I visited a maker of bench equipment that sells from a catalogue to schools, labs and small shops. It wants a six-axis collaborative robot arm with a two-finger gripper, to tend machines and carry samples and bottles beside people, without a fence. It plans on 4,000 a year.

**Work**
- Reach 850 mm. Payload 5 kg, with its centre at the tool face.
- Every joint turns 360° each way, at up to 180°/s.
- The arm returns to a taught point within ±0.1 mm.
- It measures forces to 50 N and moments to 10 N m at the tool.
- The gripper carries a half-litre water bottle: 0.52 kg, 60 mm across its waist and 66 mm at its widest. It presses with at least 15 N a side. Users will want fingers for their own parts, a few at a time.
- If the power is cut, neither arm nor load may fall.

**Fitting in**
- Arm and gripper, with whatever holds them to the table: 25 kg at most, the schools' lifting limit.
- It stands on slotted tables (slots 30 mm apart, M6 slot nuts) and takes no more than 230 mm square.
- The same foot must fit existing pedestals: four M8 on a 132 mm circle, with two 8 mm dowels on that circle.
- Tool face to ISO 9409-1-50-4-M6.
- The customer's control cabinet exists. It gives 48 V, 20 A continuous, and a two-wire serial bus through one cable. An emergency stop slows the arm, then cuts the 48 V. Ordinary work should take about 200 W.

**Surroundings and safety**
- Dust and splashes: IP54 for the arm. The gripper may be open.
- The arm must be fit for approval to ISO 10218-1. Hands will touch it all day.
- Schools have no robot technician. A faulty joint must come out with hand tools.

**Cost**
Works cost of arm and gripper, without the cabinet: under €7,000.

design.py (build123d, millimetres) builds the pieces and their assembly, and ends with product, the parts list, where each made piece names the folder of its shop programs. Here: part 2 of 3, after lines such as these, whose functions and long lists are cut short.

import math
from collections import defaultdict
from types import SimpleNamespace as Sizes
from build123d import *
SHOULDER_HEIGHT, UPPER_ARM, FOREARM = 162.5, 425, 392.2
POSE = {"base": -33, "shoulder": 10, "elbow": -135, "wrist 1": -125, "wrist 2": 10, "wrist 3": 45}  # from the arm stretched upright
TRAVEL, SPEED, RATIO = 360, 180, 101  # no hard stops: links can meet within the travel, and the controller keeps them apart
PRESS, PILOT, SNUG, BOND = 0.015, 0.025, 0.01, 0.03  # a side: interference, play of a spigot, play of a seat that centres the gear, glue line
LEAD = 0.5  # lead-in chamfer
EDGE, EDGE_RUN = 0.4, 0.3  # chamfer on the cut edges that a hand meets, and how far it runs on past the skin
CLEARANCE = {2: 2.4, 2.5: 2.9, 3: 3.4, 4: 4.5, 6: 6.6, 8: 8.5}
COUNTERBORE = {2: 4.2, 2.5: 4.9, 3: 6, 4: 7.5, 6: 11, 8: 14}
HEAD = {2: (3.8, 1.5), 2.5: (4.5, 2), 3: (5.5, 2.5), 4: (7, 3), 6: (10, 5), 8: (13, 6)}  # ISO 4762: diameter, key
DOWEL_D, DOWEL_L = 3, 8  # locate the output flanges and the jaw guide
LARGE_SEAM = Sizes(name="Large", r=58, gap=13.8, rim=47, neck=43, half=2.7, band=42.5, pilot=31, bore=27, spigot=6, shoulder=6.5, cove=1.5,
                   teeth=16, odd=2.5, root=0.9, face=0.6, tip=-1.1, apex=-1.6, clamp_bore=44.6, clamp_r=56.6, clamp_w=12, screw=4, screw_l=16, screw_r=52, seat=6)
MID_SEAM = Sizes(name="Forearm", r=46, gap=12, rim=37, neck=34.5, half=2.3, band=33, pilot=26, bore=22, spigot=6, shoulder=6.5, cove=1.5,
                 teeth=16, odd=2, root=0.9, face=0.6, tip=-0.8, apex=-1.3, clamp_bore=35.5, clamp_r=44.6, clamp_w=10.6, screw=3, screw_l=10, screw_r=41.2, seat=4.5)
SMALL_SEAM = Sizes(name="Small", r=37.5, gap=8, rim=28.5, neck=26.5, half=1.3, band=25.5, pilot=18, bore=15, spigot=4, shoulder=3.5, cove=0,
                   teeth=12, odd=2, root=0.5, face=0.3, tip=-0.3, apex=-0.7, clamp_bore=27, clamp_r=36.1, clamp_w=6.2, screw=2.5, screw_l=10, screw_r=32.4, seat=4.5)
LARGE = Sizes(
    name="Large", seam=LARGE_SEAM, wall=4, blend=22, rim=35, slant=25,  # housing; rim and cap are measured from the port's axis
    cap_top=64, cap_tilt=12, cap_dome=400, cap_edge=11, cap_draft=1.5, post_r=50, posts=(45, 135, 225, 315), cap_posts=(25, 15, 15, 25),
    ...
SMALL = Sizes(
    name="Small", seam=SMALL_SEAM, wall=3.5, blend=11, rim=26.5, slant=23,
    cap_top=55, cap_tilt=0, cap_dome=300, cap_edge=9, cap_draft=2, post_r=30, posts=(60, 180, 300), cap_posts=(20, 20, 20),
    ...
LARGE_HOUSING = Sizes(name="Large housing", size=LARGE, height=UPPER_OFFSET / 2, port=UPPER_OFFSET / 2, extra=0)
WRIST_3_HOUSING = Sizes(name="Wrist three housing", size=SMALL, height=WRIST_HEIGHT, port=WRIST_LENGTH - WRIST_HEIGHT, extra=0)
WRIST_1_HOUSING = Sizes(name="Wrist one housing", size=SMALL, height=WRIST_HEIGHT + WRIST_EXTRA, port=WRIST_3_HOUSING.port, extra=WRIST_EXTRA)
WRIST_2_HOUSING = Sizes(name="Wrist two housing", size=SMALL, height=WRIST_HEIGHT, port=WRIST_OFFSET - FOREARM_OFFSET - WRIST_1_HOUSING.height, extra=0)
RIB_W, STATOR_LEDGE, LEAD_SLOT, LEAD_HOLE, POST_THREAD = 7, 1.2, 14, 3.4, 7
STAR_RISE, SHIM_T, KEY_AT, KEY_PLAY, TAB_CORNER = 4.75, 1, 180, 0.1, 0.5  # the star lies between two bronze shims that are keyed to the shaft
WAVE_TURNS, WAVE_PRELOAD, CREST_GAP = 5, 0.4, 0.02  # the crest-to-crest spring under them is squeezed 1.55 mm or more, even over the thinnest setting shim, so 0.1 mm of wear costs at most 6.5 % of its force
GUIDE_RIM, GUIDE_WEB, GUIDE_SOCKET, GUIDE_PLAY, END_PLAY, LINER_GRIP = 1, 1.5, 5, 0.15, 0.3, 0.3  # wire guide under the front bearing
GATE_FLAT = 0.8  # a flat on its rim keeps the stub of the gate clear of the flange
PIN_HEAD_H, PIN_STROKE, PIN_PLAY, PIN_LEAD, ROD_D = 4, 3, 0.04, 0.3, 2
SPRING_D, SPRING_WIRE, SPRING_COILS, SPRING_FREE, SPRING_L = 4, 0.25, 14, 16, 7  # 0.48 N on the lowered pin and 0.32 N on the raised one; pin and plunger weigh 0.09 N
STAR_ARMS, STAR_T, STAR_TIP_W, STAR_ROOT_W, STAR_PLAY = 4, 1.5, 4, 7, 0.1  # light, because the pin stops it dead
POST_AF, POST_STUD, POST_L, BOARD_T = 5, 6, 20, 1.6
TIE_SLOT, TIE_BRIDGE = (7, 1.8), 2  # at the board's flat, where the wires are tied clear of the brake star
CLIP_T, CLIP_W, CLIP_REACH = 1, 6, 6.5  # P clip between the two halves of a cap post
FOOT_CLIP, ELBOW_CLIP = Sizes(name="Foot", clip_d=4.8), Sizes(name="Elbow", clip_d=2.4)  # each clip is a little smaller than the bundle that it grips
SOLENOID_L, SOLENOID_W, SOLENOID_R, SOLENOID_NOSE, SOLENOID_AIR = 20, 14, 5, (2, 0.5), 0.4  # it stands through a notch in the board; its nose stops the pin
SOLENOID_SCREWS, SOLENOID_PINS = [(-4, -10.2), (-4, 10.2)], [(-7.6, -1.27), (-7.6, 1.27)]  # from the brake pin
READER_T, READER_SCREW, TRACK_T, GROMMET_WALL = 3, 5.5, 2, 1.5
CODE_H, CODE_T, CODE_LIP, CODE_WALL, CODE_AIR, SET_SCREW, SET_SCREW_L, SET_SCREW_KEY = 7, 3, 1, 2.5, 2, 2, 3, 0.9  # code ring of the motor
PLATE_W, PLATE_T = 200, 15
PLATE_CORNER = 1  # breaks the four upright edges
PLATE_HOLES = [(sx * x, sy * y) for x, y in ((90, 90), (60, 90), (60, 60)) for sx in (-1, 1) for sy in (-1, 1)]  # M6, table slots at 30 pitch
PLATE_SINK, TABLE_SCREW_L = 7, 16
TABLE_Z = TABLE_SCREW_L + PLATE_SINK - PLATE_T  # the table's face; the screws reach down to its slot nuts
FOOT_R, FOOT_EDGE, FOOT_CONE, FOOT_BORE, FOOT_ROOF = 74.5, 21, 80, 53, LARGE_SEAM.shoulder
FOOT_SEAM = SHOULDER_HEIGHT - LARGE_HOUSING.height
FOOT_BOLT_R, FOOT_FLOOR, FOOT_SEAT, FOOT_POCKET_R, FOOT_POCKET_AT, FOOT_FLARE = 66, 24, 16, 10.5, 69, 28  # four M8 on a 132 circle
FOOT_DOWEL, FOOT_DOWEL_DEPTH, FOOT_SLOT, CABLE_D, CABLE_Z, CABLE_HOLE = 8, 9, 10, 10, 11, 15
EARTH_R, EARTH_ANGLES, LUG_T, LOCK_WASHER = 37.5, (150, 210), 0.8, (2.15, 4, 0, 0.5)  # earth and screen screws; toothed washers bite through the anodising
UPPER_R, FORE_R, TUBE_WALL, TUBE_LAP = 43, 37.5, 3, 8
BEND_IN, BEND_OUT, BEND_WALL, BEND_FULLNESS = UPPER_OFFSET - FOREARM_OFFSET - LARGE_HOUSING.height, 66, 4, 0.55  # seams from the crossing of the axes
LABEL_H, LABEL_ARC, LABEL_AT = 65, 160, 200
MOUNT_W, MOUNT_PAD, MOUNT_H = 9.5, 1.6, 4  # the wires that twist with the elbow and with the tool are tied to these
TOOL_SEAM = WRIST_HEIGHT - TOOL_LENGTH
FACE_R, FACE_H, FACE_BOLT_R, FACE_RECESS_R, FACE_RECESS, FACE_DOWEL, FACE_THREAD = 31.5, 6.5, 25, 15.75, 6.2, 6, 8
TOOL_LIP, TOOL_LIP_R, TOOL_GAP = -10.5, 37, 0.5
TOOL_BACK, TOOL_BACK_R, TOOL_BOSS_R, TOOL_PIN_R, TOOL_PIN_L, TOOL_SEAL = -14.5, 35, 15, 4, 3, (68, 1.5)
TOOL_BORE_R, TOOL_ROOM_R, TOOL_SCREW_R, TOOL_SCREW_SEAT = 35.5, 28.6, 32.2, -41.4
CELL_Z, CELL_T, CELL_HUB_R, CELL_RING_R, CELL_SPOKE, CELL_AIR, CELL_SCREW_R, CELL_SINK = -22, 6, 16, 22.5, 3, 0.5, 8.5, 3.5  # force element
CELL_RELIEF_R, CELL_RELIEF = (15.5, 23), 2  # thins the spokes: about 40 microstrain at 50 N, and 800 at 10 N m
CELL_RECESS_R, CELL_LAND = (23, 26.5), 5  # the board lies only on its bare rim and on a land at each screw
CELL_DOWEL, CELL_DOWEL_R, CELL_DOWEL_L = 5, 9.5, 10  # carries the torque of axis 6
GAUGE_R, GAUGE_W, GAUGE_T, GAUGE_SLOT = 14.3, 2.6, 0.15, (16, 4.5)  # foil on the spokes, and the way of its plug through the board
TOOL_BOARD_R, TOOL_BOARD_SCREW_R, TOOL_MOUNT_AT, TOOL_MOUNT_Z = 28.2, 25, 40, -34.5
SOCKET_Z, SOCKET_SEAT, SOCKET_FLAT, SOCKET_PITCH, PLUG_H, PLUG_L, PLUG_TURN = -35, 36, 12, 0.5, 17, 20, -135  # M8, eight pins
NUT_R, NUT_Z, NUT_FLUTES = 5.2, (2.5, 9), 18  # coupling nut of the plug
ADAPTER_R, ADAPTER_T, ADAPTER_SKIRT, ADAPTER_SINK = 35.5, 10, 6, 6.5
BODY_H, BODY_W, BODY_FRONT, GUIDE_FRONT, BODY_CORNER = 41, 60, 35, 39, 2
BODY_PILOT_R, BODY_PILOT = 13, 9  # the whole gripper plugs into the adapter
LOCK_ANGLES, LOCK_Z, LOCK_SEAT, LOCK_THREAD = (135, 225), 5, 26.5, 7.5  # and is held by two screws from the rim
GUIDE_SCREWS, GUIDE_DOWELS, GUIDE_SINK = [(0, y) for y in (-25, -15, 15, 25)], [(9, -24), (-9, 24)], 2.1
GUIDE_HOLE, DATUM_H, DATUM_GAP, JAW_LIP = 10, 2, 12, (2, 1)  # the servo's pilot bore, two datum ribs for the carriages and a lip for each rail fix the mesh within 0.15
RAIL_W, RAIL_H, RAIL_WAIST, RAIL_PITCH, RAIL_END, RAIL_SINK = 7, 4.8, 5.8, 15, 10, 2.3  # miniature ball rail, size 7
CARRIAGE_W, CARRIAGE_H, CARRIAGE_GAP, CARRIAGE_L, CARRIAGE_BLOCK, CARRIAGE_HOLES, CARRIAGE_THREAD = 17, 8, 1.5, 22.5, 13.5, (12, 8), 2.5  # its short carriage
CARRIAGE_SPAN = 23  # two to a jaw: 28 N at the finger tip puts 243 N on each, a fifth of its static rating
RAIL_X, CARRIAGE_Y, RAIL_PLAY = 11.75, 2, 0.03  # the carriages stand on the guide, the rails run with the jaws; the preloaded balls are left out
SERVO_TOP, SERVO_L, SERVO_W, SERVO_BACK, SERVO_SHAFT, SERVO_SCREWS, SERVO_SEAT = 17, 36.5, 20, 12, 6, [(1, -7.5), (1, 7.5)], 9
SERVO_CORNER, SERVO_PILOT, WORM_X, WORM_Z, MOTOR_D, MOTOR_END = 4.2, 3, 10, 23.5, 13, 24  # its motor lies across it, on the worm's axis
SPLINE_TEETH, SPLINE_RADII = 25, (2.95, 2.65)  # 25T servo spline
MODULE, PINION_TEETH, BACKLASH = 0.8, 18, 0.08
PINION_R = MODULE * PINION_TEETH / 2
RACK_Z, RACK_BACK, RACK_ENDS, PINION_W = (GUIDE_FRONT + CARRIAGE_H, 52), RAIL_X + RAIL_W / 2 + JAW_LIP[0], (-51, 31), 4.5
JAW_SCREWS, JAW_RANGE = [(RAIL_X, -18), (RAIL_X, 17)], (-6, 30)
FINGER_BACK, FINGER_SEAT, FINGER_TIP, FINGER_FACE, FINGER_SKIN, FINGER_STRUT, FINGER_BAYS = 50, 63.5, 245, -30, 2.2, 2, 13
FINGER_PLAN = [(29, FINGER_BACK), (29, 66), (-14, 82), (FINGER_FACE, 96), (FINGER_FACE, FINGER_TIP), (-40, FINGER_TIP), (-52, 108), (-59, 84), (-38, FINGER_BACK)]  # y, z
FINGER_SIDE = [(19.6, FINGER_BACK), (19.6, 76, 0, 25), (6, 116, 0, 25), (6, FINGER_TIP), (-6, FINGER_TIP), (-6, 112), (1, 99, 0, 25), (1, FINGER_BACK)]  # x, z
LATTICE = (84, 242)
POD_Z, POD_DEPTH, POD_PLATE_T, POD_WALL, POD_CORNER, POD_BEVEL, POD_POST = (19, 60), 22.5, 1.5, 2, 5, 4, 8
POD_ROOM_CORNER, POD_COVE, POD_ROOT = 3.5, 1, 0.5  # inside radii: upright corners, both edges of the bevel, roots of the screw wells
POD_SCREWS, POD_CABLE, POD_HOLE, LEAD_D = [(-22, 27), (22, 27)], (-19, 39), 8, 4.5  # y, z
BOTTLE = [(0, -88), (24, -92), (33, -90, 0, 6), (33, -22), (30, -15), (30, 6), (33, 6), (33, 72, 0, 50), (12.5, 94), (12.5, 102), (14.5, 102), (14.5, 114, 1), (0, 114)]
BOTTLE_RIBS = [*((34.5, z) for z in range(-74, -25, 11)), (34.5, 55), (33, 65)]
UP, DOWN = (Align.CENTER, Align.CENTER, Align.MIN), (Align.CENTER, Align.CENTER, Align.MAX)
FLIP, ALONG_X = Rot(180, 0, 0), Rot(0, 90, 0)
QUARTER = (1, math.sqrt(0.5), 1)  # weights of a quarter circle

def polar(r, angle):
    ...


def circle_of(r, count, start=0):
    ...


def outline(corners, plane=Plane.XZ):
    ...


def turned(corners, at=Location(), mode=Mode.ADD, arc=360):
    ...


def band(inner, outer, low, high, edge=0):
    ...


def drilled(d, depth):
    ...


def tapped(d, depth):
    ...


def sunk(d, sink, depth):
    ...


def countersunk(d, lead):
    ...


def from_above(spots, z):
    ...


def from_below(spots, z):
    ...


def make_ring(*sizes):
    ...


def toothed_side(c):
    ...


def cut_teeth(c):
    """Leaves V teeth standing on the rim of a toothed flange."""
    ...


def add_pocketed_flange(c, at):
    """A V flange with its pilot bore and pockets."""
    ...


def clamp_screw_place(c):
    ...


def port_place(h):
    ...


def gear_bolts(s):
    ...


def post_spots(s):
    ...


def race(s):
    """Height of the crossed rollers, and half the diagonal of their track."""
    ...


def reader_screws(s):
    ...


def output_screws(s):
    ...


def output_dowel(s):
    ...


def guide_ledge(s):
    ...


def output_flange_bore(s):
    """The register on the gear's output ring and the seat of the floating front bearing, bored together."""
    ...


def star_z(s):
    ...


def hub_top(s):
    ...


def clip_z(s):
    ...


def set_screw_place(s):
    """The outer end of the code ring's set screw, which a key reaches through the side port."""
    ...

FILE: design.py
def brake_place(s):
    return Rot(0, 0, s.brake_at) * Pos(s.brake_r, 0, 0)


def board_top(s):
    return s.deck + POST_L + BOARD_T


def clip_place(s):
    return Rot(0, 0, s.clip_at) * Pos(s.post_r, 0, board_top(s) + s.clip_post)


def make_drive_board(s):
    with BuildPart() as board:
        with BuildSketch():
            Circle(s.board_r)
            with Locations((s.board_flat + s.board_r, 0)):  # the wires of the port and motor rise here
                Rectangle(2 * s.board_r, 2 * s.board_r, mode=Mode.SUBTRACT)
            Circle(s.liner_r + GROMMET_WALL, mode=Mode.SUBTRACT)
            with Locations((s.board_flat - TIE_BRIDGE - TIE_SLOT[1] / 2, s.tie_at)):
                SlotOverall(*TIE_SLOT, rotation=90, mode=Mode.SUBTRACT)
            with Locations(brake_place(s) * Pos(SOLENOID_R, 0)):
                RectangleRounded(4 * SOLENOID_R + 2 * SOLENOID_AIR, SOLENOID_W + 2 * SOLENOID_AIR, 1, mode=Mode.SUBTRACT)
            with Locations(post_spots(s)):
                Circle(1.6, mode=Mode.SUBTRACT)
            for spots, r in ((SOLENOID_SCREWS, 1.1), (SOLENOID_PINS, 0.5)):
                with Locations(brake_place(s)), Locations(spots):
                    Circle(r, mode=Mode.SUBTRACT)
        extrude(amount=BOARD_T)
    return board.part


def make_grommet(bore_r, hole_r, panel, lip=1.2):
    with BuildPart() as grommet:
        turned([(bore_r, -lip), (hole_r + lip, -lip, 0.5), (hole_r + lip, 0), (hole_r, 0), (hole_r, panel), (hole_r + lip, panel), (hole_r + lip, panel + lip, 0.5), (bore_r, panel + lip)])
    return grommet.part


def liner_ends(s):
    return s.front[2] - 1, s.deck + POST_L + 3


def make_liner(s):
    return make_ring(s.liner_r - 1, s.liner_r, *liner_ends(s))


def gate_flat(s):
    return s.front[1] - 2 * GUIDE_PLAY - GATE_FLAT


def make_wire_guide(s):
    """Lies captive in the output flange, and carries the liner's lower end clear of the spinning shaft."""
    outer, ledge, floor, socket = s.front[1], guide_ledge(s), liner_ends(s)[0], s.liner_r + GUIDE_PLAY
    low, rim, top, pilot = floor - GUIDE_WEB, ledge + GUIDE_RIM, floor + GUIDE_SOCKET, output_flange_bore(s)[-1][0] - GUIDE_PLAY
    with BuildPart() as guide:
        turned([(s.liner_r - 1, low, 0, 1), (pilot, low), (pilot, ledge), (outer - 2 * GUIDE_PLAY, ledge), (outer - 2 * GUIDE_PLAY, rim), (pilot - 1, rim), (pilot - 1.7, floor),
                (socket + 1.15, floor, 0, 0.4), (socket + 1.05, top), (socket + 0.1, top, 0.3), (socket, floor), (s.liner_r - 1, floor)])
        split(bisect_by=Plane.ZX.offset(gate_flat(s)), keep=Keep.BOTTOM)
    return guide.part


def make_post(length):
    with BuildPart() as post:
        with BuildSketch():
            RegularPolygon(POST_AF / 2, 6, major_radius=False)
        extrude(amount=length)
        Cylinder(1.5, POST_STUD, align=DOWN)
        with Locations((0, 0, length)):
            drilled(3, POST_STUD)
    return post.part


def make_cable_clip(s):
    r = s.clip_d / 2
    with BuildPart() as clip:
        with BuildSketch(Plane.XZ):
            Polygon(*band(-CLIP_REACH, CLIP_W / 2, 0, 2 * CLIP_T), align=None)
            with Locations((-CLIP_REACH, r + CLIP_T)):
                Circle(r + CLIP_T)
                Circle(r, mode=Mode.SUBTRACT)
        extrude(amount=CLIP_W / 2, both=True)
        fillet(clip.edges().filter_by(Axis.Z), CLIP_W / 3)
        Hole(CLEARANCE[3] / 2)
    return clip.part


def make_screw(d, length):
    head, key = HEAD[d]
    with BuildPart() as screw:
        turned([(0, -length), (d / 2, -length), (d / 2, 0), (head / 2, 0), (head / 2, d, 0.1 * d), (0, d)])
        with BuildSketch(Plane.XY.offset(d)):
            RegularPolygon(key / 2, 6, major_radius=False)
        extrude(amount=-0.55 * d, mode=Mode.SUBTRACT)
    return screw.part


def make_set_screw():
    with BuildPart() as screw:
        turned([(0, -SET_SCREW_L), (SET_SCREW / 2, -SET_SCREW_L, LEAD), (SET_SCREW / 2, 0), (0, 0)])
        with BuildSketch():
            RegularPolygon(SET_SCREW_KEY / 2, 6, major_radius=False)
        extrude(amount=-SET_SCREW_L / 2, mode=Mode.SUBTRACT)
    return screw.part


def make_dowel(d, length):
    with BuildPart() as dowel:
        turned([(0, 0), (d / 2, 0, LEAD), (d / 2, length, LEAD), (0, length)])
    return dowel.part


# ================================================================ plate, foot, tubes and bend
FOOT_BOLTS, FOOT_DOWELS = circle_of(FOOT_BOLT_R, 4, 45), circle_of(FOOT_BOLT_R, 2, 90)
FOOT_TOP = FOOT_SEAM - LARGE_SEAM.gap / 2
FOOT_OUTSIDE = [(LARGE_SEAM.r, FOOT_TOP), (LARGE_SEAM.r, FOOT_CONE, 0, 10), (FOOT_R, FOOT_EDGE, 0, 5), (FOOT_R, 0, LEAD)]
FOOT_INSIDE = [(FOOT_BORE, 0, LEAD), (FOOT_BORE, FOOT_TOP - FOOT_ROOF, 0, 4)]
CABLE_PLACE = Pos(-FOOT_R, 0, CABLE_Z) * Rot(0, -90, 0)
EARTH_SPOTS = [polar(EARTH_R, angle) for angle in EARTH_ANGLES]
EARTH_PLACES = from_below(EARTH_SPOTS, FOOT_TOP - FOOT_ROOF)


def make_plate():
    with BuildPart() as plate:
        with BuildSketch():
            RectangleRounded(PLATE_W, PLATE_W, PLATE_CORNER)
        extrude(amount=PLATE_T)
        chamfer(plate.edges().filter_by(Plane.XY), EDGE)
        with Locations(from_above(PLATE_HOLES, PLATE_T)):
            sunk(6, PLATE_SINK, PLATE_T)
            countersunk(COUNTERBORE[6], EDGE)
        with Locations(from_above(FOOT_BOLTS + FOOT_DOWELS, PLATE_T)):
            drilled(8, PLATE_T)
    return plate.part


def foot_pocket():
    """The rounded V round a foot bolt on the x axis; its rim is broken on the mill and drawn sharp"""
    point = FOOT_POCKET_AT - FOOT_POCKET_R / math.sin(math.radians(FOOT_FLARE))
    far = FOOT_R + 15
    wide = (far - point) * math.tan(math.radians(FOOT_FLARE))
    return [(far, wide), (point, 0, 0, FOOT_POCKET_R), (far, -wide)]


def make_foot():
    with BuildPart() as foot:
        turned([(0, FOOT_TOP), *FOOT_OUTSIDE, *FOOT_INSIDE, (0, FOOT_TOP - FOOT_ROOF)])
        add_pocketed_flange(LARGE_SEAM, Pos(0, 0, FOOT_SEAM))
        for k in range(4):
            extrude(Rot(0, 0, 45 + 90 * k) * outline(foot_pocket(), Plane.XY.offset(FOOT_FLOOR)), FOOT_TOP, dir=(0, 0, 1), mode=Mode.SUBTRACT)
        with Locations(from_above(FOOT_BOLTS, FOOT_FLOOR)):
            sunk(8, FOOT_FLOOR - FOOT_SEAT, FOOT_FLOOR)
        with Locations(from_below(FOOT_DOWELS[:1], 0)):  # a hole for one dowel and a slot for the other
            drilled(FOOT_DOWEL + 0.03, FOOT_DOWEL_DEPTH)
            drilled(FOOT_DOWEL - 0.2, FOOT_DOWEL_DEPTH + 1)
        with BuildSketch(), Locations(FOOT_DOWELS[1]):
            SlotOverall(FOOT_SLOT, FOOT_DOWEL + 0.03, rotation=90)
        extrude(amount=FOOT_DOWEL_DEPTH, mode=Mode.SUBTRACT)
        with Locations(EARTH_PLACES):
            drilled(4, FOOT_SEAM - FOOT_TOP + FOOT_ROOF)
        with Locations(CABLE_PLACE):
            drilled(CABLE_HOLE, FOOT_R - FOOT_BORE + 2)
    return foot.part


def make_cable_bush():
    length, hole = FOOT_R - FOOT_BORE + 0.5, CABLE_HOLE / 2 + 0.3
    with BuildPart() as bush:
        turned([(CABLE_D / 2, -length - 3), (hole - 1, -length - 3), (hole + 0.7, -length), (hole, -length), (hole, 0), (hole + 1.5, 0), (hole + 1.5, 2), (CABLE_D / 2 + 1, 6), (CABLE_D / 2, 6)])
    return bush.part


def tube_end_outside(e):
    """From the spigot in the tube to the shoulder at the seam."""
    c, lap = e.seam, e.tube - TUBE_WALL - 0.05
    flare = [(e.tube, c.gap / 2 + e.cone, 0, 8), (c.r, c.gap / 2 + e.land, 0, 2)] if e.cone else []
    return [(lap, e.length + TUBE_LAP, LEAD), (lap, e.length), (e.tube, e.length), *flare, (c.r, c.gap / 2, EDGE)]


def tube_end_bore(e):
    c, wide = e.seam, e.tube - 2 * TUBE_WALL
    return [(wide, e.length + TUBE_LAP), (wide, c.gap / 2 + e.web, 0, 1.5), (c.bore, c.gap / 2 + e.web, 1), (c.bore, -c.spigot, 1)]


def make_tube_end(e):
    c = e.seam
    with BuildPart() as end:
        turned([*toothed_side(c), (c.neck, c.gap / 2), *tube_end_outside(e)[::-1], *tube_end_bore(e)])
        cut_teeth(c)
    return end.part


def make_tube(r, length):
    return make_ring(r - TUBE_WALL, r, 0, length)


def make_label():
    with BuildPart() as label:
        turned(band(UPPER_R, UPPER_R + 0.15, 0, LABEL_H), arc=LABEL_ARC)
    return label.part


def make_tie_mount(bore, turn=0):
    with BuildPart() as mount:  # its foam pad takes the curve of the bore
        Box(MOUNT_W, MOUNT_W, MOUNT_PAD, align=UP)
        Box(6, 3, MOUNT_H, align=UP)
        with Locations((0, 0, MOUNT_PAD)):
            Box(3.2, MOUNT_W, 1.4, align=UP, mode=Mode.SUBTRACT)
        with Locations(Rot(0, 0, turn) * Pos(0, 0, bore) * ALONG_X):
            Cylinder(bore, MOUNT_W + 1, mode=Mode.INTERSECT)
    return mount.part


BEND_SEAMS = [(LARGE_SEAM, Pos(0, 0, BEND_IN)), (MID_SEAM, Pos(BEND_OUT, 0, 0) * ALONG_X)]


def bend_body(inset=0):
    """A quarter turn that narrows from the elbow joint to the forearm, and leaves both square."""
    high, long, wide, slim = BEND_IN - LARGE_SEAM.gap / 2, BEND_OUT - MID_SEAM.gap / 2, LARGE_SEAM.r - inset, MID_SEAM.r - inset

    def rail(u, v):
        start, end = Vector(wide * u, wide * v, high), Vector(long, slim * v, slim * u)
        return [start, start + (0, 0, BEND_FULLNESS * (end.Z - high)), end + (BEND_FULLNESS * (start.X - long), 0, 0), end]

    faces = [Face.make_bezier_surface([rail(u, 0), rail(u, v), rail(0, v)], [[w] * 4 for w in QUARTER]) for u in (-1, 1) for v in (-1, 1)]
    faces += [Face(Wire.make_circle(wide, Plane.XY.offset(high))), Face(Wire.make_circle(slim, Plane.YZ.offset(long)))]
    with BuildPart(mode=Mode.PRIVATE) as body:
        add(Solid(Shell(faces)).fix())
        if inset:
            split(bisect_by=Plane.XY.offset(high - LARGE_SEAM.shoulder), keep=Keep.BOTTOM)
            split(bisect_by=Plane.YZ.offset(long - MID_SEAM.shoulder), keep=Keep.BOTTOM)
    return body.part


def make_elbow_bend():
    skin, room = bend_body(), bend_body(BEND_WALL)
    with BuildPart() as bend:
        add(skin)
        add(room, mode=Mode.SUBTRACT)
        for c, place in BEND_SEAMS:
            add_pocketed_flange(c, place)
    return bend.part


# ================================================================ sensing tool flange
TOOL_SEAM_PLACE = Pos(0, 0, TOOL_SEAM) * FLIP
TOOL_SHOULDER, TOOL_FRONT = TOOL_SEAM + SMALL_SEAM.gap / 2, TOOL_LIP - TOOL_GAP
TOOL_INSIDE = [(TOOL_BORE_R, TOOL_FRONT, 0.3), (TOOL_BORE_R, CELL_Z), (TOOL_ROOM_R, CELL_Z), (TOOL_ROOM_R, TOOL_SHOULDER + SMALL.wall, 0, 1.5)]
TOOL_SCREWS, CELL_SCREWS, TOOL_BOARD_SCREWS = circle_of(TOOL_SCREW_R, 6, 30), circle_of(CELL_SCREW_R, 4), circle_of(TOOL_BOARD_SCREW_R, 3, 60)
FACE_BOLTS, CELL_DOWEL_AT = circle_of(FACE_BOLT_R, 4, 45), polar(CELL_DOWEL_R, 45)
SOCKET_PLACE = Pos(SOCKET_SEAT, 0, SOCKET_Z) * ALONG_X
TOOL_MOUNT = Rot(0, 0, TOOL_MOUNT_AT) * Pos(-TOOL_ROOM_R, 0, TOOL_MOUNT_Z) * ALONG_X * Rot(0, 0, 90)
CELL_TOP = CELL_Z + CELL_T
TOOL_PLATE_BACK = [(TOOL_PIN_R - PILOT, CELL_TOP - TOOL_PIN_L, LEAD), (TOOL_PIN_R - PILOT, CELL_TOP), (TOOL_BOSS_R, CELL_TOP), (TOOL_BOSS_R, TOOL_BACK),
                   (TOOL_BACK_R, TOOL_BACK, 0.3), (TOOL_BACK_R, TOOL_LIP), (TOOL_LIP_R, TOOL_LIP)]
TOOL_PLATE_FRONT = [(FACE_R, 0, LEAD), (FACE_R, -FACE_H), (TOOL_LIP_R, -FACE_H, 0, 2.5)]
TOOL_GROOVE = (TOOL_BORE_R - 0.8 * TOOL_SEAL[1], TOOL_BACK + 0.9, TOOL_BACK + 2.9)  # floor radius, from, to


def make_tool_housing():
    with BuildPart() as housing:
        turned([(0, TOOL_SHOULDER), (SMALL_SEAM.r, TOOL_SHOULDER), (SMALL_SEAM.r, TOOL_FRONT, LEAD), *TOOL_INSIDE, (0, TOOL_SHOULDER + SMALL.wall)])
        add_pocketed_flange(SMALL_SEAM, TOOL_SEAM_PLACE)
        with Locations(from_below(TOOL_SCREWS, TOOL_SHOULDER)):
            sunk(3, TOOL_SCREW_SEAT - TOOL_SHOULDER, CELL_Z - TOOL_SHOULDER)
        with Locations(SOCKET_PLACE):
            Box(SOCKET_FLAT, SMALL_SEAM.r, 3, align=UP, mode=Mode.SUBTRACT)
            drilled(8, 10)
    return housing.part


def cell_window():
    """Middle radius, width and half the angle of the four windows between the spokes."""
    middle, width = (CELL_HUB_R + CELL_RING_R) / 2, CELL_RING_R - CELL_HUB_R
    return middle, width, 45 - math.degrees(math.asin((width + CELL_SPOKE) / 2 / middle))


def cell_bay():
    """The same of the three bays that widen the recess between the lands."""
    middle, width = CELL_RECESS_R[0], 2 * (CELL_RECESS_R[1] - CELL_RECESS_R[0])
    return middle, width, 60 - math.degrees(math.asin((width + CELL_LAND) / 2 / middle))


WINDOW_ANGLES, BAY_ANGLES = range(45, 360, 90), range(0, 360, 120)


def make_force_element():
    with BuildPart() as element:  # the tool's load strains the four spokes
        turned([(TOOL_PIN_R, CELL_Z + CELL_AIR), (CELL_RECESS_R[0], CELL_Z + CELL_AIR), (CELL_RECESS_R[0], CELL_Z), (TOOL_BORE_R - PILOT, CELL_Z, LEAD),
                (TOOL_BORE_R - PILOT, CELL_TOP), (TOOL_PIN_R, CELL_TOP, LEAD)])
        for (middle, width, half), angles, depth in ((cell_bay(), BAY_ANGLES, CELL_AIR), (cell_window(), WINDOW_ANGLES, CELL_T)):
            with BuildSketch(Plane.XY.offset(CELL_Z)):
                for angle in angles:
                    SlotArc(Edge.make_three_point_arc(*(polar(middle, angle + a) for a in (-half, 0, half))), width)
            extrude(amount=depth, mode=Mode.SUBTRACT)
        turned(band(*CELL_RELIEF_R, CELL_TOP - CELL_RELIEF, CELL_TOP), mode=Mode.SUBTRACT)
        with Locations(from_below(CELL_SCREWS, CELL_Z)):
            sunk(3, CELL_SINK, CELL_T)
        for spots, d in ((TOOL_SCREWS, 3), (TOOL_BOARD_SCREWS, 2.5), ([CELL_DOWEL_AT], CELL_DOWEL + 0.02)):
            with Locations(from_below(spots, CELL_Z)):
                drilled(d, CELL_T)
    return element.part


def make_gauge_foil():
    with BuildPart() as foil:
        with BuildSketch():
            Circle(GAUGE_R + GAUGE_W / 2)
            for turn in (0, 90):
                Rectangle(2 * CELL_RING_R, GAUGE_W, rotation=turn)
            Circle(GAUGE_R - GAUGE_W / 2, mode=Mode.SUBTRACT)
        extrude(amount=GAUGE_T)
    return foil.part


def make_tool_plate():
    with BuildPart() as plate:
        turned([(0, CELL_TOP - TOOL_PIN_L), *TOOL_PLATE_BACK, *TOOL_PLATE_FRONT[::-1], (FACE_RECESS_R, 0, LEAD), (FACE_RECESS_R, -FACE_RECESS), (0, -FACE_RECESS)])
        turned(band(TOOL_GROOVE[0], TOOL_BORE_R, *TOOL_GROOVE[1:]), mode=Mode.SUBTRACT)
        with Locations(FACE_BOLTS):
            tapped(6, FACE_THREAD)
            countersunk(6, LEAD)
        with Locations((FACE_BOLT_R, 0)):
            drilled(FACE_DOWEL + 0.02, FACE_RECESS)
            drilled(FACE_DOWEL - 0.2, FACE_RECESS + 1)
            countersunk(FACE_DOWEL, LEAD)
        with Locations(from_below(CELL_SCREWS, CELL_TOP)):
            tapped(3, 6.5)
        with Locations(from_below([CELL_DOWEL_AT], CELL_TOP)):
            drilled(CELL_DOWEL, CELL_DOWEL_L / 2)
            drilled(CELL_DOWEL - 0.2, CELL_DOWEL_L / 2 + 1)
    return plate.part


def make_tool_board():
    with BuildPart() as board:
        Cylinder(TOOL_BOARD_R, BOARD_T, align=UP)
        with Locations(TOOL_BOARD_SCREWS):
            Hole(1.35)
        with BuildSketch(), Locations((-GAUGE_R, 0)):
            SlotOverall(*GAUGE_SLOT, rotation=90)
        extrude(amount=BOARD_T, mode=Mode.SUBTRACT)
    return board.part


def make_tool_socket():
    inner = TOOL_ROOM_R - 0.5 - SOCKET_SEAT
    with BuildPart() as socket:
        turned([(0, inner), (4, inner), (4, 0), (5, 0), (5, 2), (4, 2), (4, 9), (3, 9), (3, 3), (0, 3)])
        with Locations(from_above([(0, 0), *circle_of(1.9, 7)], 3)):
            Cylinder(0.3, 5, align=UP)
    return socket.part


def make_tool_plug():
    with BuildPart() as plug:
        turned([(4.7, NUT_Z[1]), (4.7, PLUG_H + 4.5, 1), (0, PLUG_H + 4.5), (0, NUT_Z[1])])
        turned([(0, 0), (4.2, 0), (4.2, 10), (3, PLUG_L), (0, PLUG_L)], Pos(0, 0, PLUG_H - 1) * ALONG_X)
    return plug.part


def make_plug_nut():
    with BuildPart() as nut:
        turned([(4, NUT_Z[0]), (NUT_R, NUT_Z[0], 0.4), (NUT_R, NUT_Z[1], 0.4), (4, NUT_Z[1])])
        with PolarLocations(NUT_R + 0.25, NUT_FLUTES, 180 / NUT_FLUTES):
            Cylinder(0.5, NUT_Z[1], align=UP, mode=Mode.SUBTRACT)
    return nut.part


# ================================================================ gripper
ADAPTER_BOLTS, ADAPTER_DOWEL = circle_of(FACE_BOLT_R, 4), polar(FACE_BOLT_R, -POSE["wrist 3"])
ADAPTER_OUTSIDE = [(ADAPTER_R, -ADAPTER_SKIRT, LEAD), (ADAPTER_R, ADAPTER_T, LEAD)]
ADAPTER_RECESS = [(FACE_R + PILOT, -ADAPTER_SKIRT, LEAD), (FACE_R + PILOT, 0)]  # on the 63 spigot of ISO 9409-1-50-4-M6
RAIL_SCREWS = [(RAIL_X, RACK_ENDS[1] - RAIL_END - RAIL_PITCH * k) for k in range(5)]

CARRIAGE_SPOTS, DATUM_X = [(RAIL_X, CARRIAGE_Y + side * CARRIAGE_SPAN / 2) for side in (-1, 1)], RAIL_X - CARRIAGE_W / 2
CARRIAGE_SCREWS = [(u * CARRIAGE_HOLES[0] / 2, v * CARRIAGE_HOLES[1] / 2) for u in (-1, 1) for v in (-1, 1)]
ALL_CARRIAGE_SCREWS = [(side * (x + u), side * (y + v)) for side in (1, -1) for x, y in CARRIAGE_SPOTS for u, v in CARRIAGE_SCREWS]
POD_PLACE = Location(Plane((-BODY_H / 2, 0, 0), x_dir=(0, 1, 0), z_dir=(1, 0, 0)))  # the pod's x and y are the gripper's y and z
POD_MIDDLE, POD_L = sum(POD_Z) / 2, POD_Z[1] - POD_Z[0]
POD_BOARD = -POD_PLATE_T - POD_POST - BOARD_T
POD_PLATE = [(-BODY_W / 2, POD_Z[0], 0, POD_CORNER), (-SERVO_W / 2 - 1, POD_Z[0]), (-SERVO_W / 2 - 1, GUIDE_FRONT + 1, 0, 1), (SERVO_W / 2 + 1, GUIDE_FRONT + 1, 0, 1), (SERVO_W / 2 + 1, POD_Z[0]),
             (BODY_W / 2, POD_Z[0], 0, POD_CORNER), (BODY_W / 2, POD_Z[1], 0, POD_CORNER), (-BODY_W / 2, POD_Z[1], 0, POD_CORNER)]
GRIPPER_BOARD = [(-26, 22.5, 1), (26, 22.5, 1), (26, 56.5, 1), (-13, 56.5), (-13, 32.5, 1), (-26, 32.5)]
POCKET_SIDE, POCKET_TOP, MOTOR_BAY = SERVO_W / 2 + 0.3, SERVO_TOP + 0.3, (WORM_X - MOTOR_D / 2 - 0.3, MOTOR_END + 3.5)
SERVO_POCKET = [(-BODY_H, -POCKET_SIDE), (POCKET_TOP, -POCKET_SIDE, 0, SERVO_CORNER), (POCKET_TOP, MOTOR_BAY[1], 0, SERVO_CORNER), (*MOTOR_BAY, 0, SERVO_CORNER),
                (MOTOR_BAY[0], POCKET_SIDE, 0, 1), (-BODY_H, POCKET_SIDE)]
RACK_GAPS = range(-13, 5)


def lock_places(r):
    return [Rot(0, 0, angle) * Pos(r, 0, LOCK_Z) * ALONG_X for angle in LOCK_ANGLES]


def make_adapter():
    with BuildPart() as adapter:
        turned([(BODY_PILOT_R, 0), *ADAPTER_RECESS[::-1], *ADAPTER_OUTSIDE, (BODY_PILOT_R, ADAPTER_T, LEAD)])
        with Locations(from_above(ADAPTER_BOLTS, ADAPTER_T)):
            sunk(6, ADAPTER_SINK, ADAPTER_T)
        with Locations(from_above([ADAPTER_DOWEL], ADAPTER_T)):
            drilled(FACE_DOWEL, ADAPTER_T)
        with Locations(lock_places(ADAPTER_R)):
            sunk(4, ADAPTER_R - LOCK_SEAT, ADAPTER_R - BODY_PILOT_R + 1)
    return adapter.part


def pod_posts():
    return [POD_PLACE * place for place in from_below(POD_SCREWS, 0)]


def make_gripper_body():
    with BuildPart() as body:
        with BuildSketch(Plane.XY.offset(ADAPTER_T)):
            RectangleRounded(BODY_H, BODY_W, BODY_CORNER)
        extrude(amount=BODY_FRONT - ADAPTER_T)
        turned([(0, ADAPTER_T - BODY_PILOT), (BODY_PILOT_R - PILOT, ADAPTER_T - BODY_PILOT, LEAD), (BODY_PILOT_R - PILOT, ADAPTER_T), (0, ADAPTER_T)])
        extrude(outline(SERVO_POCKET, Plane.XY.offset(SERVO_BACK)), BODY_FRONT, dir=(0, 0, 1), mode=Mode.SUBTRACT)
        with Locations(lock_places(BODY_PILOT_R)):
            tapped(4, LOCK_THREAD)
        with Locations(from_below(SERVO_SCREWS, 0)):
            sunk(2.5, SERVO_SEAT, SERVO_BACK)
        with Locations(from_above(GUIDE_DOWELS, BODY_FRONT)):
            drilled(DOWEL_D, DOWEL_L / 2)
            drilled(DOWEL_D - 0.2, DOWEL_L / 2 + 1)
        with Locations(from_above(GUIDE_SCREWS, BODY_FRONT) + pod_posts()):
            tapped(3, POST_THREAD)
    return body.part


def make_jaw_guide():
    with BuildPart() as guide:
        with BuildSketch(Plane.XY.offset(BODY_FRONT)):
            RectangleRounded(BODY_H, BODY_W, BODY_CORNER)
        extrude(amount=GUIDE_FRONT - BODY_FRONT)
        with BuildSketch(Plane.XY.offset(GUIDE_FRONT)):
            Rectangle(2 * DATUM_X, BODY_W)
            Rectangle(BODY_H, DATUM_GAP, mode=Mode.SUBTRACT)
        extrude(amount=DATUM_H)
        for spots, d in (([(0, 0)], GUIDE_HOLE), (GUIDE_SCREWS, CLEARANCE[3]), (GUIDE_DOWELS, DOWEL_D + 0.02)):
            with Locations(from_below(spots, BODY_FRONT)):
                drilled(d, GUIDE_FRONT + DATUM_H - BODY_FRONT)
        with Locations(from_below([(0, 0)], BODY_FRONT)):
            countersunk(GUIDE_HOLE, LEAD)
        with Locations(from_below(ALL_CARRIAGE_SCREWS, BODY_FRONT)):
            sunk(2, GUIDE_SINK, GUIDE_FRONT - BODY_FRONT)
    return guide.part


def rail_section(play=0):
    flank = [(RAIL_W, 0), (RAIL_W, 0.45), (RAIL_WAIST, 0.58), (RAIL_WAIST, 0.68), (RAIL_W, 0.8), (RAIL_W, 1)]  # width, part of the height
    return outline([(RAIL_X + side * (w / 2 + play), RACK_Z[0] - RAIL_H * h - play * (h == 1)) for side in (1, -1) for w, h in flank[::side]])


def make_rail():
    with BuildPart() as rail:
        extrude(Pos(0, RACK_ENDS[0], 0) * rail_section(), RACK_ENDS[1] - RACK_ENDS[0], dir=(0, 1, 0))
        with Locations(from_below(RAIL_SCREWS, RACK_Z[0] - RAIL_H)):
            sunk(2, RAIL_SINK, RAIL_H)
    return rail.part


def make_carriage():
    high = CARRIAGE_H - CARRIAGE_GAP
    with BuildPart() as carriage:
        with Locations((0, 0, GUIDE_FRONT + high)):
            Box(CARRIAGE_W, CARRIAGE_BLOCK, high, align=DOWN)
            Box(CARRIAGE_W - 0.5, CARRIAGE_L, high - 0.3, align=DOWN)  # end caps
        extrude(Pos(-RAIL_X, 0, 0) * rail_section(RAIL_PLAY), CARRIAGE_L, both=True, mode=Mode.SUBTRACT)
        with Locations(from_below(CARRIAGE_SCREWS, GUIDE_FRONT)):
            tapped(2, CARRIAGE_THREAD)
    return carriage.part


def make_jaw():
    tip, root, slope = PINION_R - MODULE, PINION_R + 1.25 * MODULE, math.tan(math.radians(20))
    half, thick = (math.pi * MODULE / 2 + BACKLASH) / 2, RACK_Z[1] - RACK_Z[0]
    with BuildPart() as jaw:  # its lip lies against the rail's datum side; its toothless ends keep the rail in the carriages
        extrude(outline(band(tip, RACK_BACK, *RACK_ENDS), Plane.XY.offset(RACK_Z[0])), thick, dir=(0, 0, 1))
        extrude(outline(band(RACK_BACK - JAW_LIP[0], RACK_BACK, *RACK_ENDS), Plane.XY.offset(RACK_Z[0])), JAW_LIP[1], dir=(0, 0, -1))
        with BuildSketch(Plane.XY.offset(RACK_Z[0])):
            with Locations([(0, k * math.pi * MODULE) for k in RACK_GAPS]):
                Polygon(*[(x, way * (half - (x - PINION_R) * slope)) for x, way in ((tip - 0.1, -1), (root, -1), (root, 1), (tip - 0.1, 1))], align=None)
        extrude(amount=thick, mode=Mode.SUBTRACT)
        for spots, d in ((JAW_SCREWS, 3), (RAIL_SCREWS, 2)):
            with Locations(from_above(spots, RACK_Z[1])):
                drilled(d, thick)
    return jaw.part


def servo_spline(play=0):
    return [polar(SPLINE_RADII[k % 2] + play, 180 * k / SPLINE_TEETH) for k in range(2 * SPLINE_TEETH)]


def make_pinion():
    base, root, tip = PINION_R * math.cos(math.radians(20)), PINION_R - 1.25 * MODULE, PINION_R + MODULE

    def involute(r):
        return math.degrees(math.tan(math.acos(base / r)) - math.acos(base / r))

    def half(r):
        return math.degrees((math.pi * MODULE / 2 - BACKLASH) / 2 / PINION_R) + involute(PINION_R) - involute(max(r, base))

    with BuildPart() as pinion:
        with BuildSketch(Plane.XY.offset(RACK_Z[0])):
            with BuildLine():
                for k in range(PINION_TEETH):
                    at, step = 360 * k / PINION_TEETH, 360 / PINION_TEETH
                    for way in (-1, 1):
                        flank = [polar(r, at + way * half(r)) for r in (root, base, PINION_R, tip)]
                        Line(*flank[:2])
                        ThreePointArc(*flank[1:])
                    ThreePointArc(*[polar(tip, at + a) for a in (-half(tip), 0, half(tip))])
                    ThreePointArc(*[polar(root, at + a) for a in (half(root), step / 2, step - half(root))])
            make_face()
            Polygon(*servo_spline(2 * PILOT), align=None, mode=Mode.SUBTRACT)
        extrude(amount=PINION_W, dir=(0, 0, 1))
    return pinion.part


def make_servo():
    tail, side, front = SERVO_TOP - SERVO_L, SERVO_W / 2, BODY_FRONT - 0.3
    with BuildPart() as case:
        plan = [(tail, -side, 0, 1), (SERVO_TOP, -side, 0, SERVO_CORNER), (SERVO_TOP, side), (tail, side, 0, 1)]
        extrude(outline(plan, Plane.XY.offset(SERVO_BACK)), front - SERVO_BACK, dir=(0, 0, 1))
        turned(band(0, MOTOR_D / 2, side, MOTOR_END), Pos(WORM_X, 0, WORM_Z) * Rot(-90, 0, 0))
        turned(band(0, GUIDE_HOLE / 2 - SNUG, front, BODY_FRONT + SERVO_PILOT))
        with Locations((0, 0, BODY_FRONT + SERVO_PILOT)):
            drilled(SERVO_SHAFT + 0.1, SERVO_PILOT + 8)
        with Locations(from_below(SERVO_SCREWS, SERVO_BACK)):
            drilled(2.5, 6.5)
    return case.part


def make_servo_shaft():
    with BuildPart() as shaft:
        turned(band(0, SERVO_SHAFT / 2, BODY_FRONT - 7.9, RACK_Z[0]))
        extrude(outline(servo_spline(), Plane.XY.offset(RACK_Z[0])), PINION_W, dir=(0, 0, 1))
    return shaft.part


def finger_windows():
    """Triangles between the struts of a finger, as (y, z)."""
    back = [(y, z) for y, z in FINGER_PLAN if y < FINGER_FACE and z >= LATTICE[0]]

    def node(k):
        z = LATTICE[0] + (LATTICE[1] - LATTICE[0]) * k / (FINGER_BAYS + 1)
        (y1, z1), (y0, z0) = next((a, b) for a, b in zip(back, back[1:]) if z >= b[1])
        skin = FINGER_SKIN - FINGER_STRUT / 2
        return Vector(FINGER_FACE - skin if k % 2 else y0 + (y1 - y0) * (z - z0) / (z1 - z0) + skin, z)

    windows = []
    for k in range(FINGER_BAYS):
        a, b, c = corners = [node(k + i) for i in range(3)]
        sides = [(b - c).length, (c - a).length, (a - b).length]
        centre = (a * sides[0] + b * sides[1] + c * sides[2]) / sum(sides)
        shrink = 1 - FINGER_STRUT / 2 * sum(sides) / (b - a).cross(c - a).length
        windows.append([(*tuple(centre + (p - centre) * shrink)[:2], 0, 0.6) for p in corners])
    return windows


def make_finger():
    with BuildPart() as finger:
        extrude(outline([(*p, 0, 10 if 70 < p[1] < FINGER_TIP else 1.5) for p in FINGER_PLAN], Plane.YZ), BODY_H, both=True)
        extrude(outline(FINGER_SIDE), 2 * BODY_W, both=True, mode=Mode.INTERSECT)
        for window in finger_windows():
            extrude(outline(window, Plane.YZ), BODY_H, both=True, mode=Mode.SUBTRACT)
        extrude(outline(band(0, RACK_BACK + 0.15, FINGER_BACK - 1, RACK_Z[1])), BODY_W, both=True, mode=Mode.SUBTRACT)  # a lip lines it up on the jaw
        with Locations(from_above(JAW_SCREWS, FINGER_SEAT + 30)):
            drilled(7, 30)
            drilled(CLEARANCE[3], 50)
    return finger.part


def make_pod_plate():
    with BuildPart() as plate:
        extrude(outline(POD_PLATE, Plane.XY), POD_PLATE_T, dir=(0, 0, 1))
        with Locations(POD_SCREWS):
            Hole(CLEARANCE[3] / 2)
    return plate.part


def pod_body(inset=0):
    with BuildPart(mode=Mode.PRIVATE) as body:
        with BuildSketch(), Locations((0, POD_MIDDLE)):
            RectangleRounded(BODY_W - 2 * inset, POD_L - 2 * inset, POD_ROOM_CORNER if inset else POD_CORNER)
        extrude(amount=inset - POD_DEPTH, taper=1)
        chamfer(body.edges().group_by(Axis.Z)[0], POD_BEVEL - 0.8 * inset)
        if inset:
            fillet(body.edges().filter_by(Plane.XY).filter_by_position(Axis.Z, -POD_DEPTH, -POD_WALL), POD_COVE)
        floor = -POD_POST - BOARD_T - (0 if inset else POD_WALL)
        with Locations(from_above(POD_SCREWS, floor)):  # wells of the two screws, whose floors clamp the board
            Cone(3.3 + 0.6 * inset, 3 + 0.6 * inset, 15, align=DOWN, mode=Mode.SUBTRACT)
            if inset:
                fillet(body.edges(Select.NEW), POD_ROOT)
                Cone(CLEARANCE[3] / 2, CLEARANCE[3] / 2 + 0.05, POD_WALL, align=DOWN)
        if inset:
            with Locations((*POD_CABLE, -POD_DEPTH)):
                Cone(POD_HOLE / 2, POD_HOLE / 2 + 0.05, POD_WALL + 1, align=UP)
    return body.part


def make_pod():
    outside, inside = pod_body(), pod_body(POD_WALL)
    with BuildPart() as pod:
        add(outside)
        add(inside, mode=Mode.SUBTRACT)
    return pod.part


def make_gripper_board():
    with BuildPart() as board:
        extrude(outline(GRIPPER_BOARD, Plane.XY), BOARD_T, dir=(0, 0, 1))
        with Locations(POD_SCREWS):
            Hole(1.6)
    return board.part


def make_bottle():
    with BuildPart() as bottle:
        turned(BOTTLE)
        for r, z in BOTTLE_RIBS:
            turned([(r + 2, z - 5), (r + 2, z + 5), (r - 3.5, z, 0, 2)], mode=Mode.SUBTRACT)
    return bottle.part


# ================================================================ where everything sits
TABLE = Pos(0, 0, TABLE_Z)
ROOT = TABLE * Pos(0, 0, PLATE_T)
SEAM_1 = ROOT * Pos(0, 0, FOOT_SEAM)
MODULE_1 = SEAM_1 * Rot(0, 0, POSE["base"] - 90)
SEAM_2 = MODULE_1 * port_place(LARGE_HOUSING)
MODULE_2 = SEAM_2 * Rot(0, 0, POSE["shoulder"] + 180)
MODULE_3 = MODULE_2 * Pos(UPPER_ARM, 0, 0) * Rot(0, 0, 180)
SEAM_3 = MODULE_3 * Rot(0, 0, POSE["elbow"] + 180)
BEND = SEAM_3 * BEND_SEAMS[0][1].inverse()
MODULE_4 = BEND * Pos(FOREARM, 0, WRIST_1_HOUSING.height) * Rot(0, 180, 0)
SEAM_4 = MODULE_4 * Rot(0, 0, POSE["wrist 1"])
MODULE_5 = SEAM_4 * port_place(WRIST_2_HOUSING).inverse()
SEAM_5 = MODULE_5 * Rot(0, 0, POSE["wrist 2"] - 90)
MODULE_6 = SEAM_5 * port_place(WRIST_3_HOUSING).inverse()
SEAM_6 = MODULE_6 * Rot(0, 0, POSE["wrist 3"])
TOOL = SEAM_6 * TOOL_SEAM_PLACE.inverse()
HAND, GAUGES = TOOL * Rot(0, 0, POSE["wrist 3"]), TOOL * Pos(0, 0, CELL_Z + CELL_AIR) * FLIP
POD, PLUG = HAND * POD_PLACE, TOOL * SOCKET_PLACE * Rot(0, 0, PLUG_TURN)
UPPER_SEAMS = [MODULE_2 * port_place(LARGE_HOUSING), MODULE_3 * port_place(LARGE_HOUSING)]
FORE_SEAMS = [BEND * BEND_SEAMS[1][1], MODULE_4 * port_place(WRIST_1_HOUSING)]

LINKS = ["foot", "shoulder link", "upper arm", "forearm", "wrist link 1", "wrist link 2", "tool end"]
MODULES = [Sizes(name=name, housing=housing, at=at, seam=seam, body=LINKS[own], output=LINKS[out], carried=own > out, clip_size=clip) for name, housing, at, seam, own, out, clip in (
    ("base", LARGE_HOUSING, MODULE_1, SEAM_1, 1, 0, FOOT_CLIP), ("shoulder", LARGE_HOUSING, MODULE_2, SEAM_2, 2, 1, LARGE), ("elbow", LARGE_HOUSING, MODULE_3, SEAM_3, 2, 3, ELBOW_CLIP),
    ("wrist 1", WRIST_1_HOUSING, MODULE_4, SEAM_4, 3, 4, SMALL), ("wrist 2", WRIST_2_HOUSING, MODULE_5, SEAM_5, 4, 5, SMALL), ("wrist 3", WRIST_3_HOUSING, MODULE_6, SEAM_6, 5, 6, SMALL))]

places, bodies = defaultdict(list), {link: [] for link in LINKS}
joins, joints, couples, followers, stops, springs, drives, order = [], [], [], [], [], [], [], []


def point(frame, x=0, y=0, z=0):
    return [round(v, 4) for v in (frame * Pos(x, y, z)).position]


def way(frame, x=0, y=0, z=1):
    return [round(v, 7) for v in (frame * Pos(x, y, z)).position - frame.position]


def copies(name, body, *frames):
    names = [f"{name}-{len(places[name]) + k + 1}" for k in range(len(frames))]
    places[name] += frames
    bodies.setdefault(body, []).extend(names)
    return names


def step(steps, names, direction=None, travel=130):
    steps.append({"put": names, "from": direction, "travel": travel} if direction else {"put": names})
    return names[0]


def fit(steps, name, body, frame, direction=None, *held):
    """One copy, its step of assembly, and the joins that hold it."""
    copy = step(steps, copies(name, body, frame), direction)
    joins.extend([copy, other, kind] for other, kind in held)
    return copy


def screws(steps, d, length, body, frames):
    step(steps, copies(f"Screw M{d}x{length}", body, *frames), way(frames[0]), 50)


def unit(steps, name, built, direction, travel=140):
    steps += [{"group": name, "steps": built}, {"put": ["@" + name], "from": direction, "travel": travel}]


def bearing(steps, m, name, sizes, body, direction, shaft):
    frame = m.at * Pos(0, 0, sizes[2])
    inner, outer = copies(f"{name} inner ring", m.name + " rotor", frame) + copies(f"{name} outer ring", body, frame)
    step(steps, [inner, outer], direction)
    joins.append([inner, shaft, "press"])
    return outer


def build_gear_unit(m):
    """Every press is made while both ends of the shaft are free for the anvil, and none goes through a bearing's balls."""
    s, n, at, rotor, up, down, steps = m.housing.size, m.housing.size.name, m.at, m.name + " rotor", way(m.at), way(m.at, z=-1), []
    outer, rollers, hat, ring, generator = gear = [copies(f"{n} {part}", body, frame)[0] for part, body, frame in (
        ("gear outer ring", m.body, at), ("crossed rollers", m.body, at), ("flexspline", m.body, at), ("gear output ring", m.output, m.seam), ("wave generator", rotor, at))]
    step(steps, gear)
    fit(steps, f"{n} gear seal", m.body, at, down, (outer, "press"))
    fit(steps, f"{n} output track", m.output, m.seam * Pos(0, 0, s.gear_low - 0.4 - TRACK_T), down, (ring, "glue"))
    m.reader = fit(steps, f"{n} output reader", m.body, at, down)
    screws(steps, 2, 6, m.body, [at * p for p in from_below(reader_screws(s), s.gear_low - READER_T)])
    m.shaft = fit(steps, f"{n} hollow shaft", rotor, at, down, (generator, "press"))
    rear = bearing(steps, m, f"{n} rear bearing", s.rear, m.body, up, m.shaft)
    fit(steps, f"{n} gear gasket", m.body, at * Pos(0, 0, s.hat_top + 0.4 * s.gasket[1]), up)
    fit(steps, f"{n} end plate", m.body, at, up, (rear, "glue"))  # slides on, with retaining compound
    hub = fit(steps, f"{n} rotor hub", rotor, at, up, (m.shaft, "press"))
    bearing(steps, m, f"{n} front bearing", s.front, m.output, down, m.shaft)
    output = []
    m.flange = fit(output, f"{n} output flange", m.output, m.seam)
    fit(output, "Locating dowel", m.output, m.seam * Pos(*output_dowel(s), s.ring_low - DOWEL_L / 2), up, (m.flange, "press"))  # with the bare flange on an anvil
    fit(output, f"{n} wire guide", m.output, m.seam, up)
    unit(steps, m.name + " output", output, down)
    screws(steps, s.bolt, s.out_l, m.output, [m.seam * p for p in from_below(output_screws(s), s.out_seat)])
    m.rotor = fit(steps, f"{n} rotor", rotor, at, up, (hub, "glue"))
    couples.append({"follows": rotor, "drive": m.name, "ratio": -RATIO if m.carried else RATIO, "between": [generator, hat if m.carried else ring], "unit": True})
    return steps


def build_board_unit(m):
    s, n, brake, up, down, steps = m.housing.size, m.housing.size.name, m.name + " brake", way(m.at), way(m.at, z=-1), []
    level, pocket = m.at * Pos(0, 0, s.deck + POST_L), m.at * brake_place(s) * Pos(0, 0, s.deck)
    m.board = fit(steps, f"{n} drive board", m.body, level)
    m.solenoid, plunger = copies("Brake solenoid", m.body, pocket) + copies("Solenoid plunger", brake, pocket)
    step(steps, [m.solenoid, plunger], down)
    screws(steps, 2, 4, m.body, [pocket * p for p in from_above(SOLENOID_SCREWS, POST_L + BOARD_T)])
    grommet = fit(steps, f"{n} grommet", m.body, level, up, (m.board, "snap"))
    m.liner = fit(steps, f"{n} wire liner", m.body, m.at, down, (grommet, "press"))
    joints.append({"name": brake, "type": "slide", "on": m.body, "moves": brake, "at": point(pocket), "axis": up, "range": [0, PIN_STROKE]})
    drives.append({"joint": brake, "by": [m.solenoid, plunger], "rated": 0.85, "peak": 1.4, "speed": 150})  # at the start of the stroke, with the coil at 90 and at 20 C
    followers.append({"joint": m.name + " pin", "between": [m.pin, plunger], "toward": 1})
    return steps


def build_module(m):
    s, n, at, rotor, up, down, steps = m.housing.size, m.housing.size.name, m.at, m.name + " rotor", way(m.at), way(m.at, z=-1), []
    m.case = fit(steps, m.housing.name, m.body, at)
    stator, m.winding, _ = motor = copies(f"{n} stator", m.body, at) + copies(f"{n} winding", m.body, at * Pos(0, 0, s.stack[1]), at * Pos(0, 0, s.stack[0]) * FLIP)
    step(steps, motor, down)
    joins.append([stator, m.case, "glue"])
    unit(steps, m.name + " gear", build_gear_unit(m), down)
    screws(steps, s.bolt, s.bolt_l, m.body, [at * p for p in from_below(gear_bolts(s), s.gear_low)])
    fit(steps, f"{n} slide ring", m.body, at, down, (m.case, "press"))
    pin, pocket = m.name + " pin", at * brake_place(s) * Pos(0, 0, s.deck)
    floor = pocket * Pos(0, 0, -s.pin_l - SPRING_L)
    spring = fit(steps, "Brake spring", m.body, floor, up)
    m.pin = fit(steps, f"{n} brake pin", pin, pocket, up)
    springs.append({"copy": spring, "from": [m.body, point(floor)], "to": [pin, point(pocket, z=-s.pin_l)]})
    keyed = at * Rot(0, 0, KEY_AT)
    if s is LARGE:  # chosen for each joint, so that its star slips at 1.4 N m
        fit(steps, "Setting shim", rotor, at * Pos(0, 0, hub_top(s)), up)
    fit(steps, f"{n} wave washer", rotor, at * Pos(0, 0, hub_top(s) + s.wave.shim - WAVE_PRELOAD / 2), up)
    shim = fit(steps, f"{n} brake shim", rotor, keyed * Pos(0, 0, star_z(s) - SHIM_T), up)
    star = fit(steps, f"{n} brake star", m.name + " clutch", at * Pos(0, 0, star_z(s)) * Rot(0, 0, s.brake_at + 180 / STAR_ARMS), up)
    fit(steps, f"{n} brake shim", rotor, keyed * Pos(0, 0, clip_z(s) - SHIM_T), up)
    fit(steps, f"{n} circlip", rotor, at * Pos(0, 0, clip_z(s)), up, (m.shaft, "snap"))
    fit(steps, f"{n} code ring", rotor, at, up)
    step(steps, copies("Set screw", rotor, at * set_screw_place(s)), way(at, 1, 0, 0), 70)
    step(steps, copies(f"Post {POST_L}", m.body, *[at * p for p in from_above(post_spots(s), s.deck)]), up)
    unit(steps, m.name + " board", build_board_unit(m), up)
    lengths = [s.clip_post if angle == s.clip_at else length + m.housing.extra for angle, length in zip(s.posts, s.cap_posts)]
    m.posts = [copies(f"Post {length}", m.body, at * p)[0] for p, length in zip(from_above(post_spots(s), board_top(s)), lengths)]
    step(steps, m.posts, up)
    on, moves = (m.output, m.body) if m.carried else (m.body, m.output)
    joints.extend([{"name": m.name, "type": "hinge", "on": on, "moves": moves, "at": point(at, z=race(s)[0]), "axis": up, "range": [-TRAVEL - POSE[m.name], TRAVEL - POSE[m.name]]},
                   {"name": rotor, "type": "hinge", "on": m.body, "moves": rotor, "at": point(at, z=s.rear[2]), "axis": up},
                   {"name": pin, "type": "slide", "on": m.body, "moves": pin, "at": point(pocket), "axis": up, "range": [0, PIN_STROKE]},
                   {"name": m.name + " clutch", "type": "hinge", "on": rotor, "moves": m.name + " clutch", "at": point(at, z=star_z(s)), "axis": up, "holds_by": [shim, star]}])  # slips in a hard stop
    stops.extend([{"joint": pin, "at": 0, "between": [m.pin, m.case]}, {"joint": pin, "at": PIN_STROKE, "between": [m.pin, m.solenoid]}])
    drives.append({"joint": m.name, "by": [stator, m.rotor], "rated": s.rated, "peak": s.peak, "speed": SPEED, "brake": True})
    return steps


def close_seam(c, frame, body, toothed, pocketed, turning=True):
    """Two clamp halves, their screws, and the rubber band that is stretched over them."""
    sides = [frame, frame * Rot(0, 0, 180)]
    for side in sides:
        fit(order, f"{c.name} clamp half", body, side, way(side, 0, 1, 0), (toothed, "clamp"), (pocketed, "clamp"))
        order[-1]["travel"] = c.r + 5
    for side in sides:
        screws(order, c.screw, c.screw_l, body, [side * clamp_screw_place(c)])
    ring, = copies(f"{c.name} {'seam' if turning else 'tube'} band", body, frame)
    order.append({"put": [ring], "in_place": "threaded"})  # stretched over the housing beforehand, and slid into the seam now


def build_foot():
    body, steps = LINKS[0], []
    foot = fit(steps, "Foot", body, ROOT)
    fit(steps, "Cable bush", body, ROOT * CABLE_PLACE, way(CABLE_PLACE), (foot, "snap"))
    step(steps, copies("Lock washer", body, *[ROOT * p for p in EARTH_PLACES]), way(FLIP))
    screws(steps, 4, 12, body, [ROOT * p * Pos(0, 0, LOCK_WASHER[3] + LUG_T) for p in EARTH_PLACES])
    return steps


def build_tube(name, body, ends, frames):
    """The ends are laser welded in a jig with 5356 wire, which makes up half the bead and anodises like the tube, and the seams dressed flush before anodising."""
    steps = []
    first = fit(steps, ends[0][0], body, frames[0])
    tube = fit(steps, name, body, frames[0] * Pos(0, 0, ends[0][1].length), way(frames[0]), (first, "weld"))
    return steps, first, fit(steps, ends[1][0], body, frames[1], way(frames[0]), (tube, "weld"))


def build_tool_flange():
    body, out, back, gauged, cell, steps = LINKS[-1], way(TOOL), way(TOOL, z=-1), [], [], []
    fit(cell, "Tool plate", body, TOOL)
    fit(cell, "Tool seal", body, TOOL * Pos(0, 0, sum(TOOL_GROOVE[1:]) / 2), back)
    fit(cell, "Hub dowel", body, TOOL * Pos(*CELL_DOWEL_AT, CELL_TOP - CELL_DOWEL_L / 2), back, ("Tool plate-1", "press"))
    element = fit(gauged, "Force element", body, TOOL)
    fit(gauged, "Gauge foil", body, GAUGES, back, (element, "glue"))
    unit(cell, "gauged element", gauged, back, 40)
    screws(cell, 3, 8, body, [TOOL * p for p in from_below(CELL_SCREWS, CELL_Z + CELL_SINK)])
    fit(cell, "Tool board", body, TOOL * Pos(0, 0, CELL_Z) * FLIP, back)
    screws(cell, 2.5, 6, body, [TOOL * p for p in from_below(TOOL_BOARD_SCREWS, CELL_Z - BOARD_T)])
    fit(steps, "Tool housing", body, TOOL)
    fit(steps, "Tool tie mount", body, TOOL * TOOL_MOUNT, out, ("Tool housing-1", "glue"))
    fit(steps, "Tool socket", body, TOOL * SOCKET_PLACE, way(TOOL * SOCKET_PLACE))
    unit(steps, "force sensor", cell, out, 50)
    screws(steps, 3, 25, body, [TOOL * p for p in from_below(TOOL_SCREWS, TOOL_SCREW_SEAT)])
    return steps
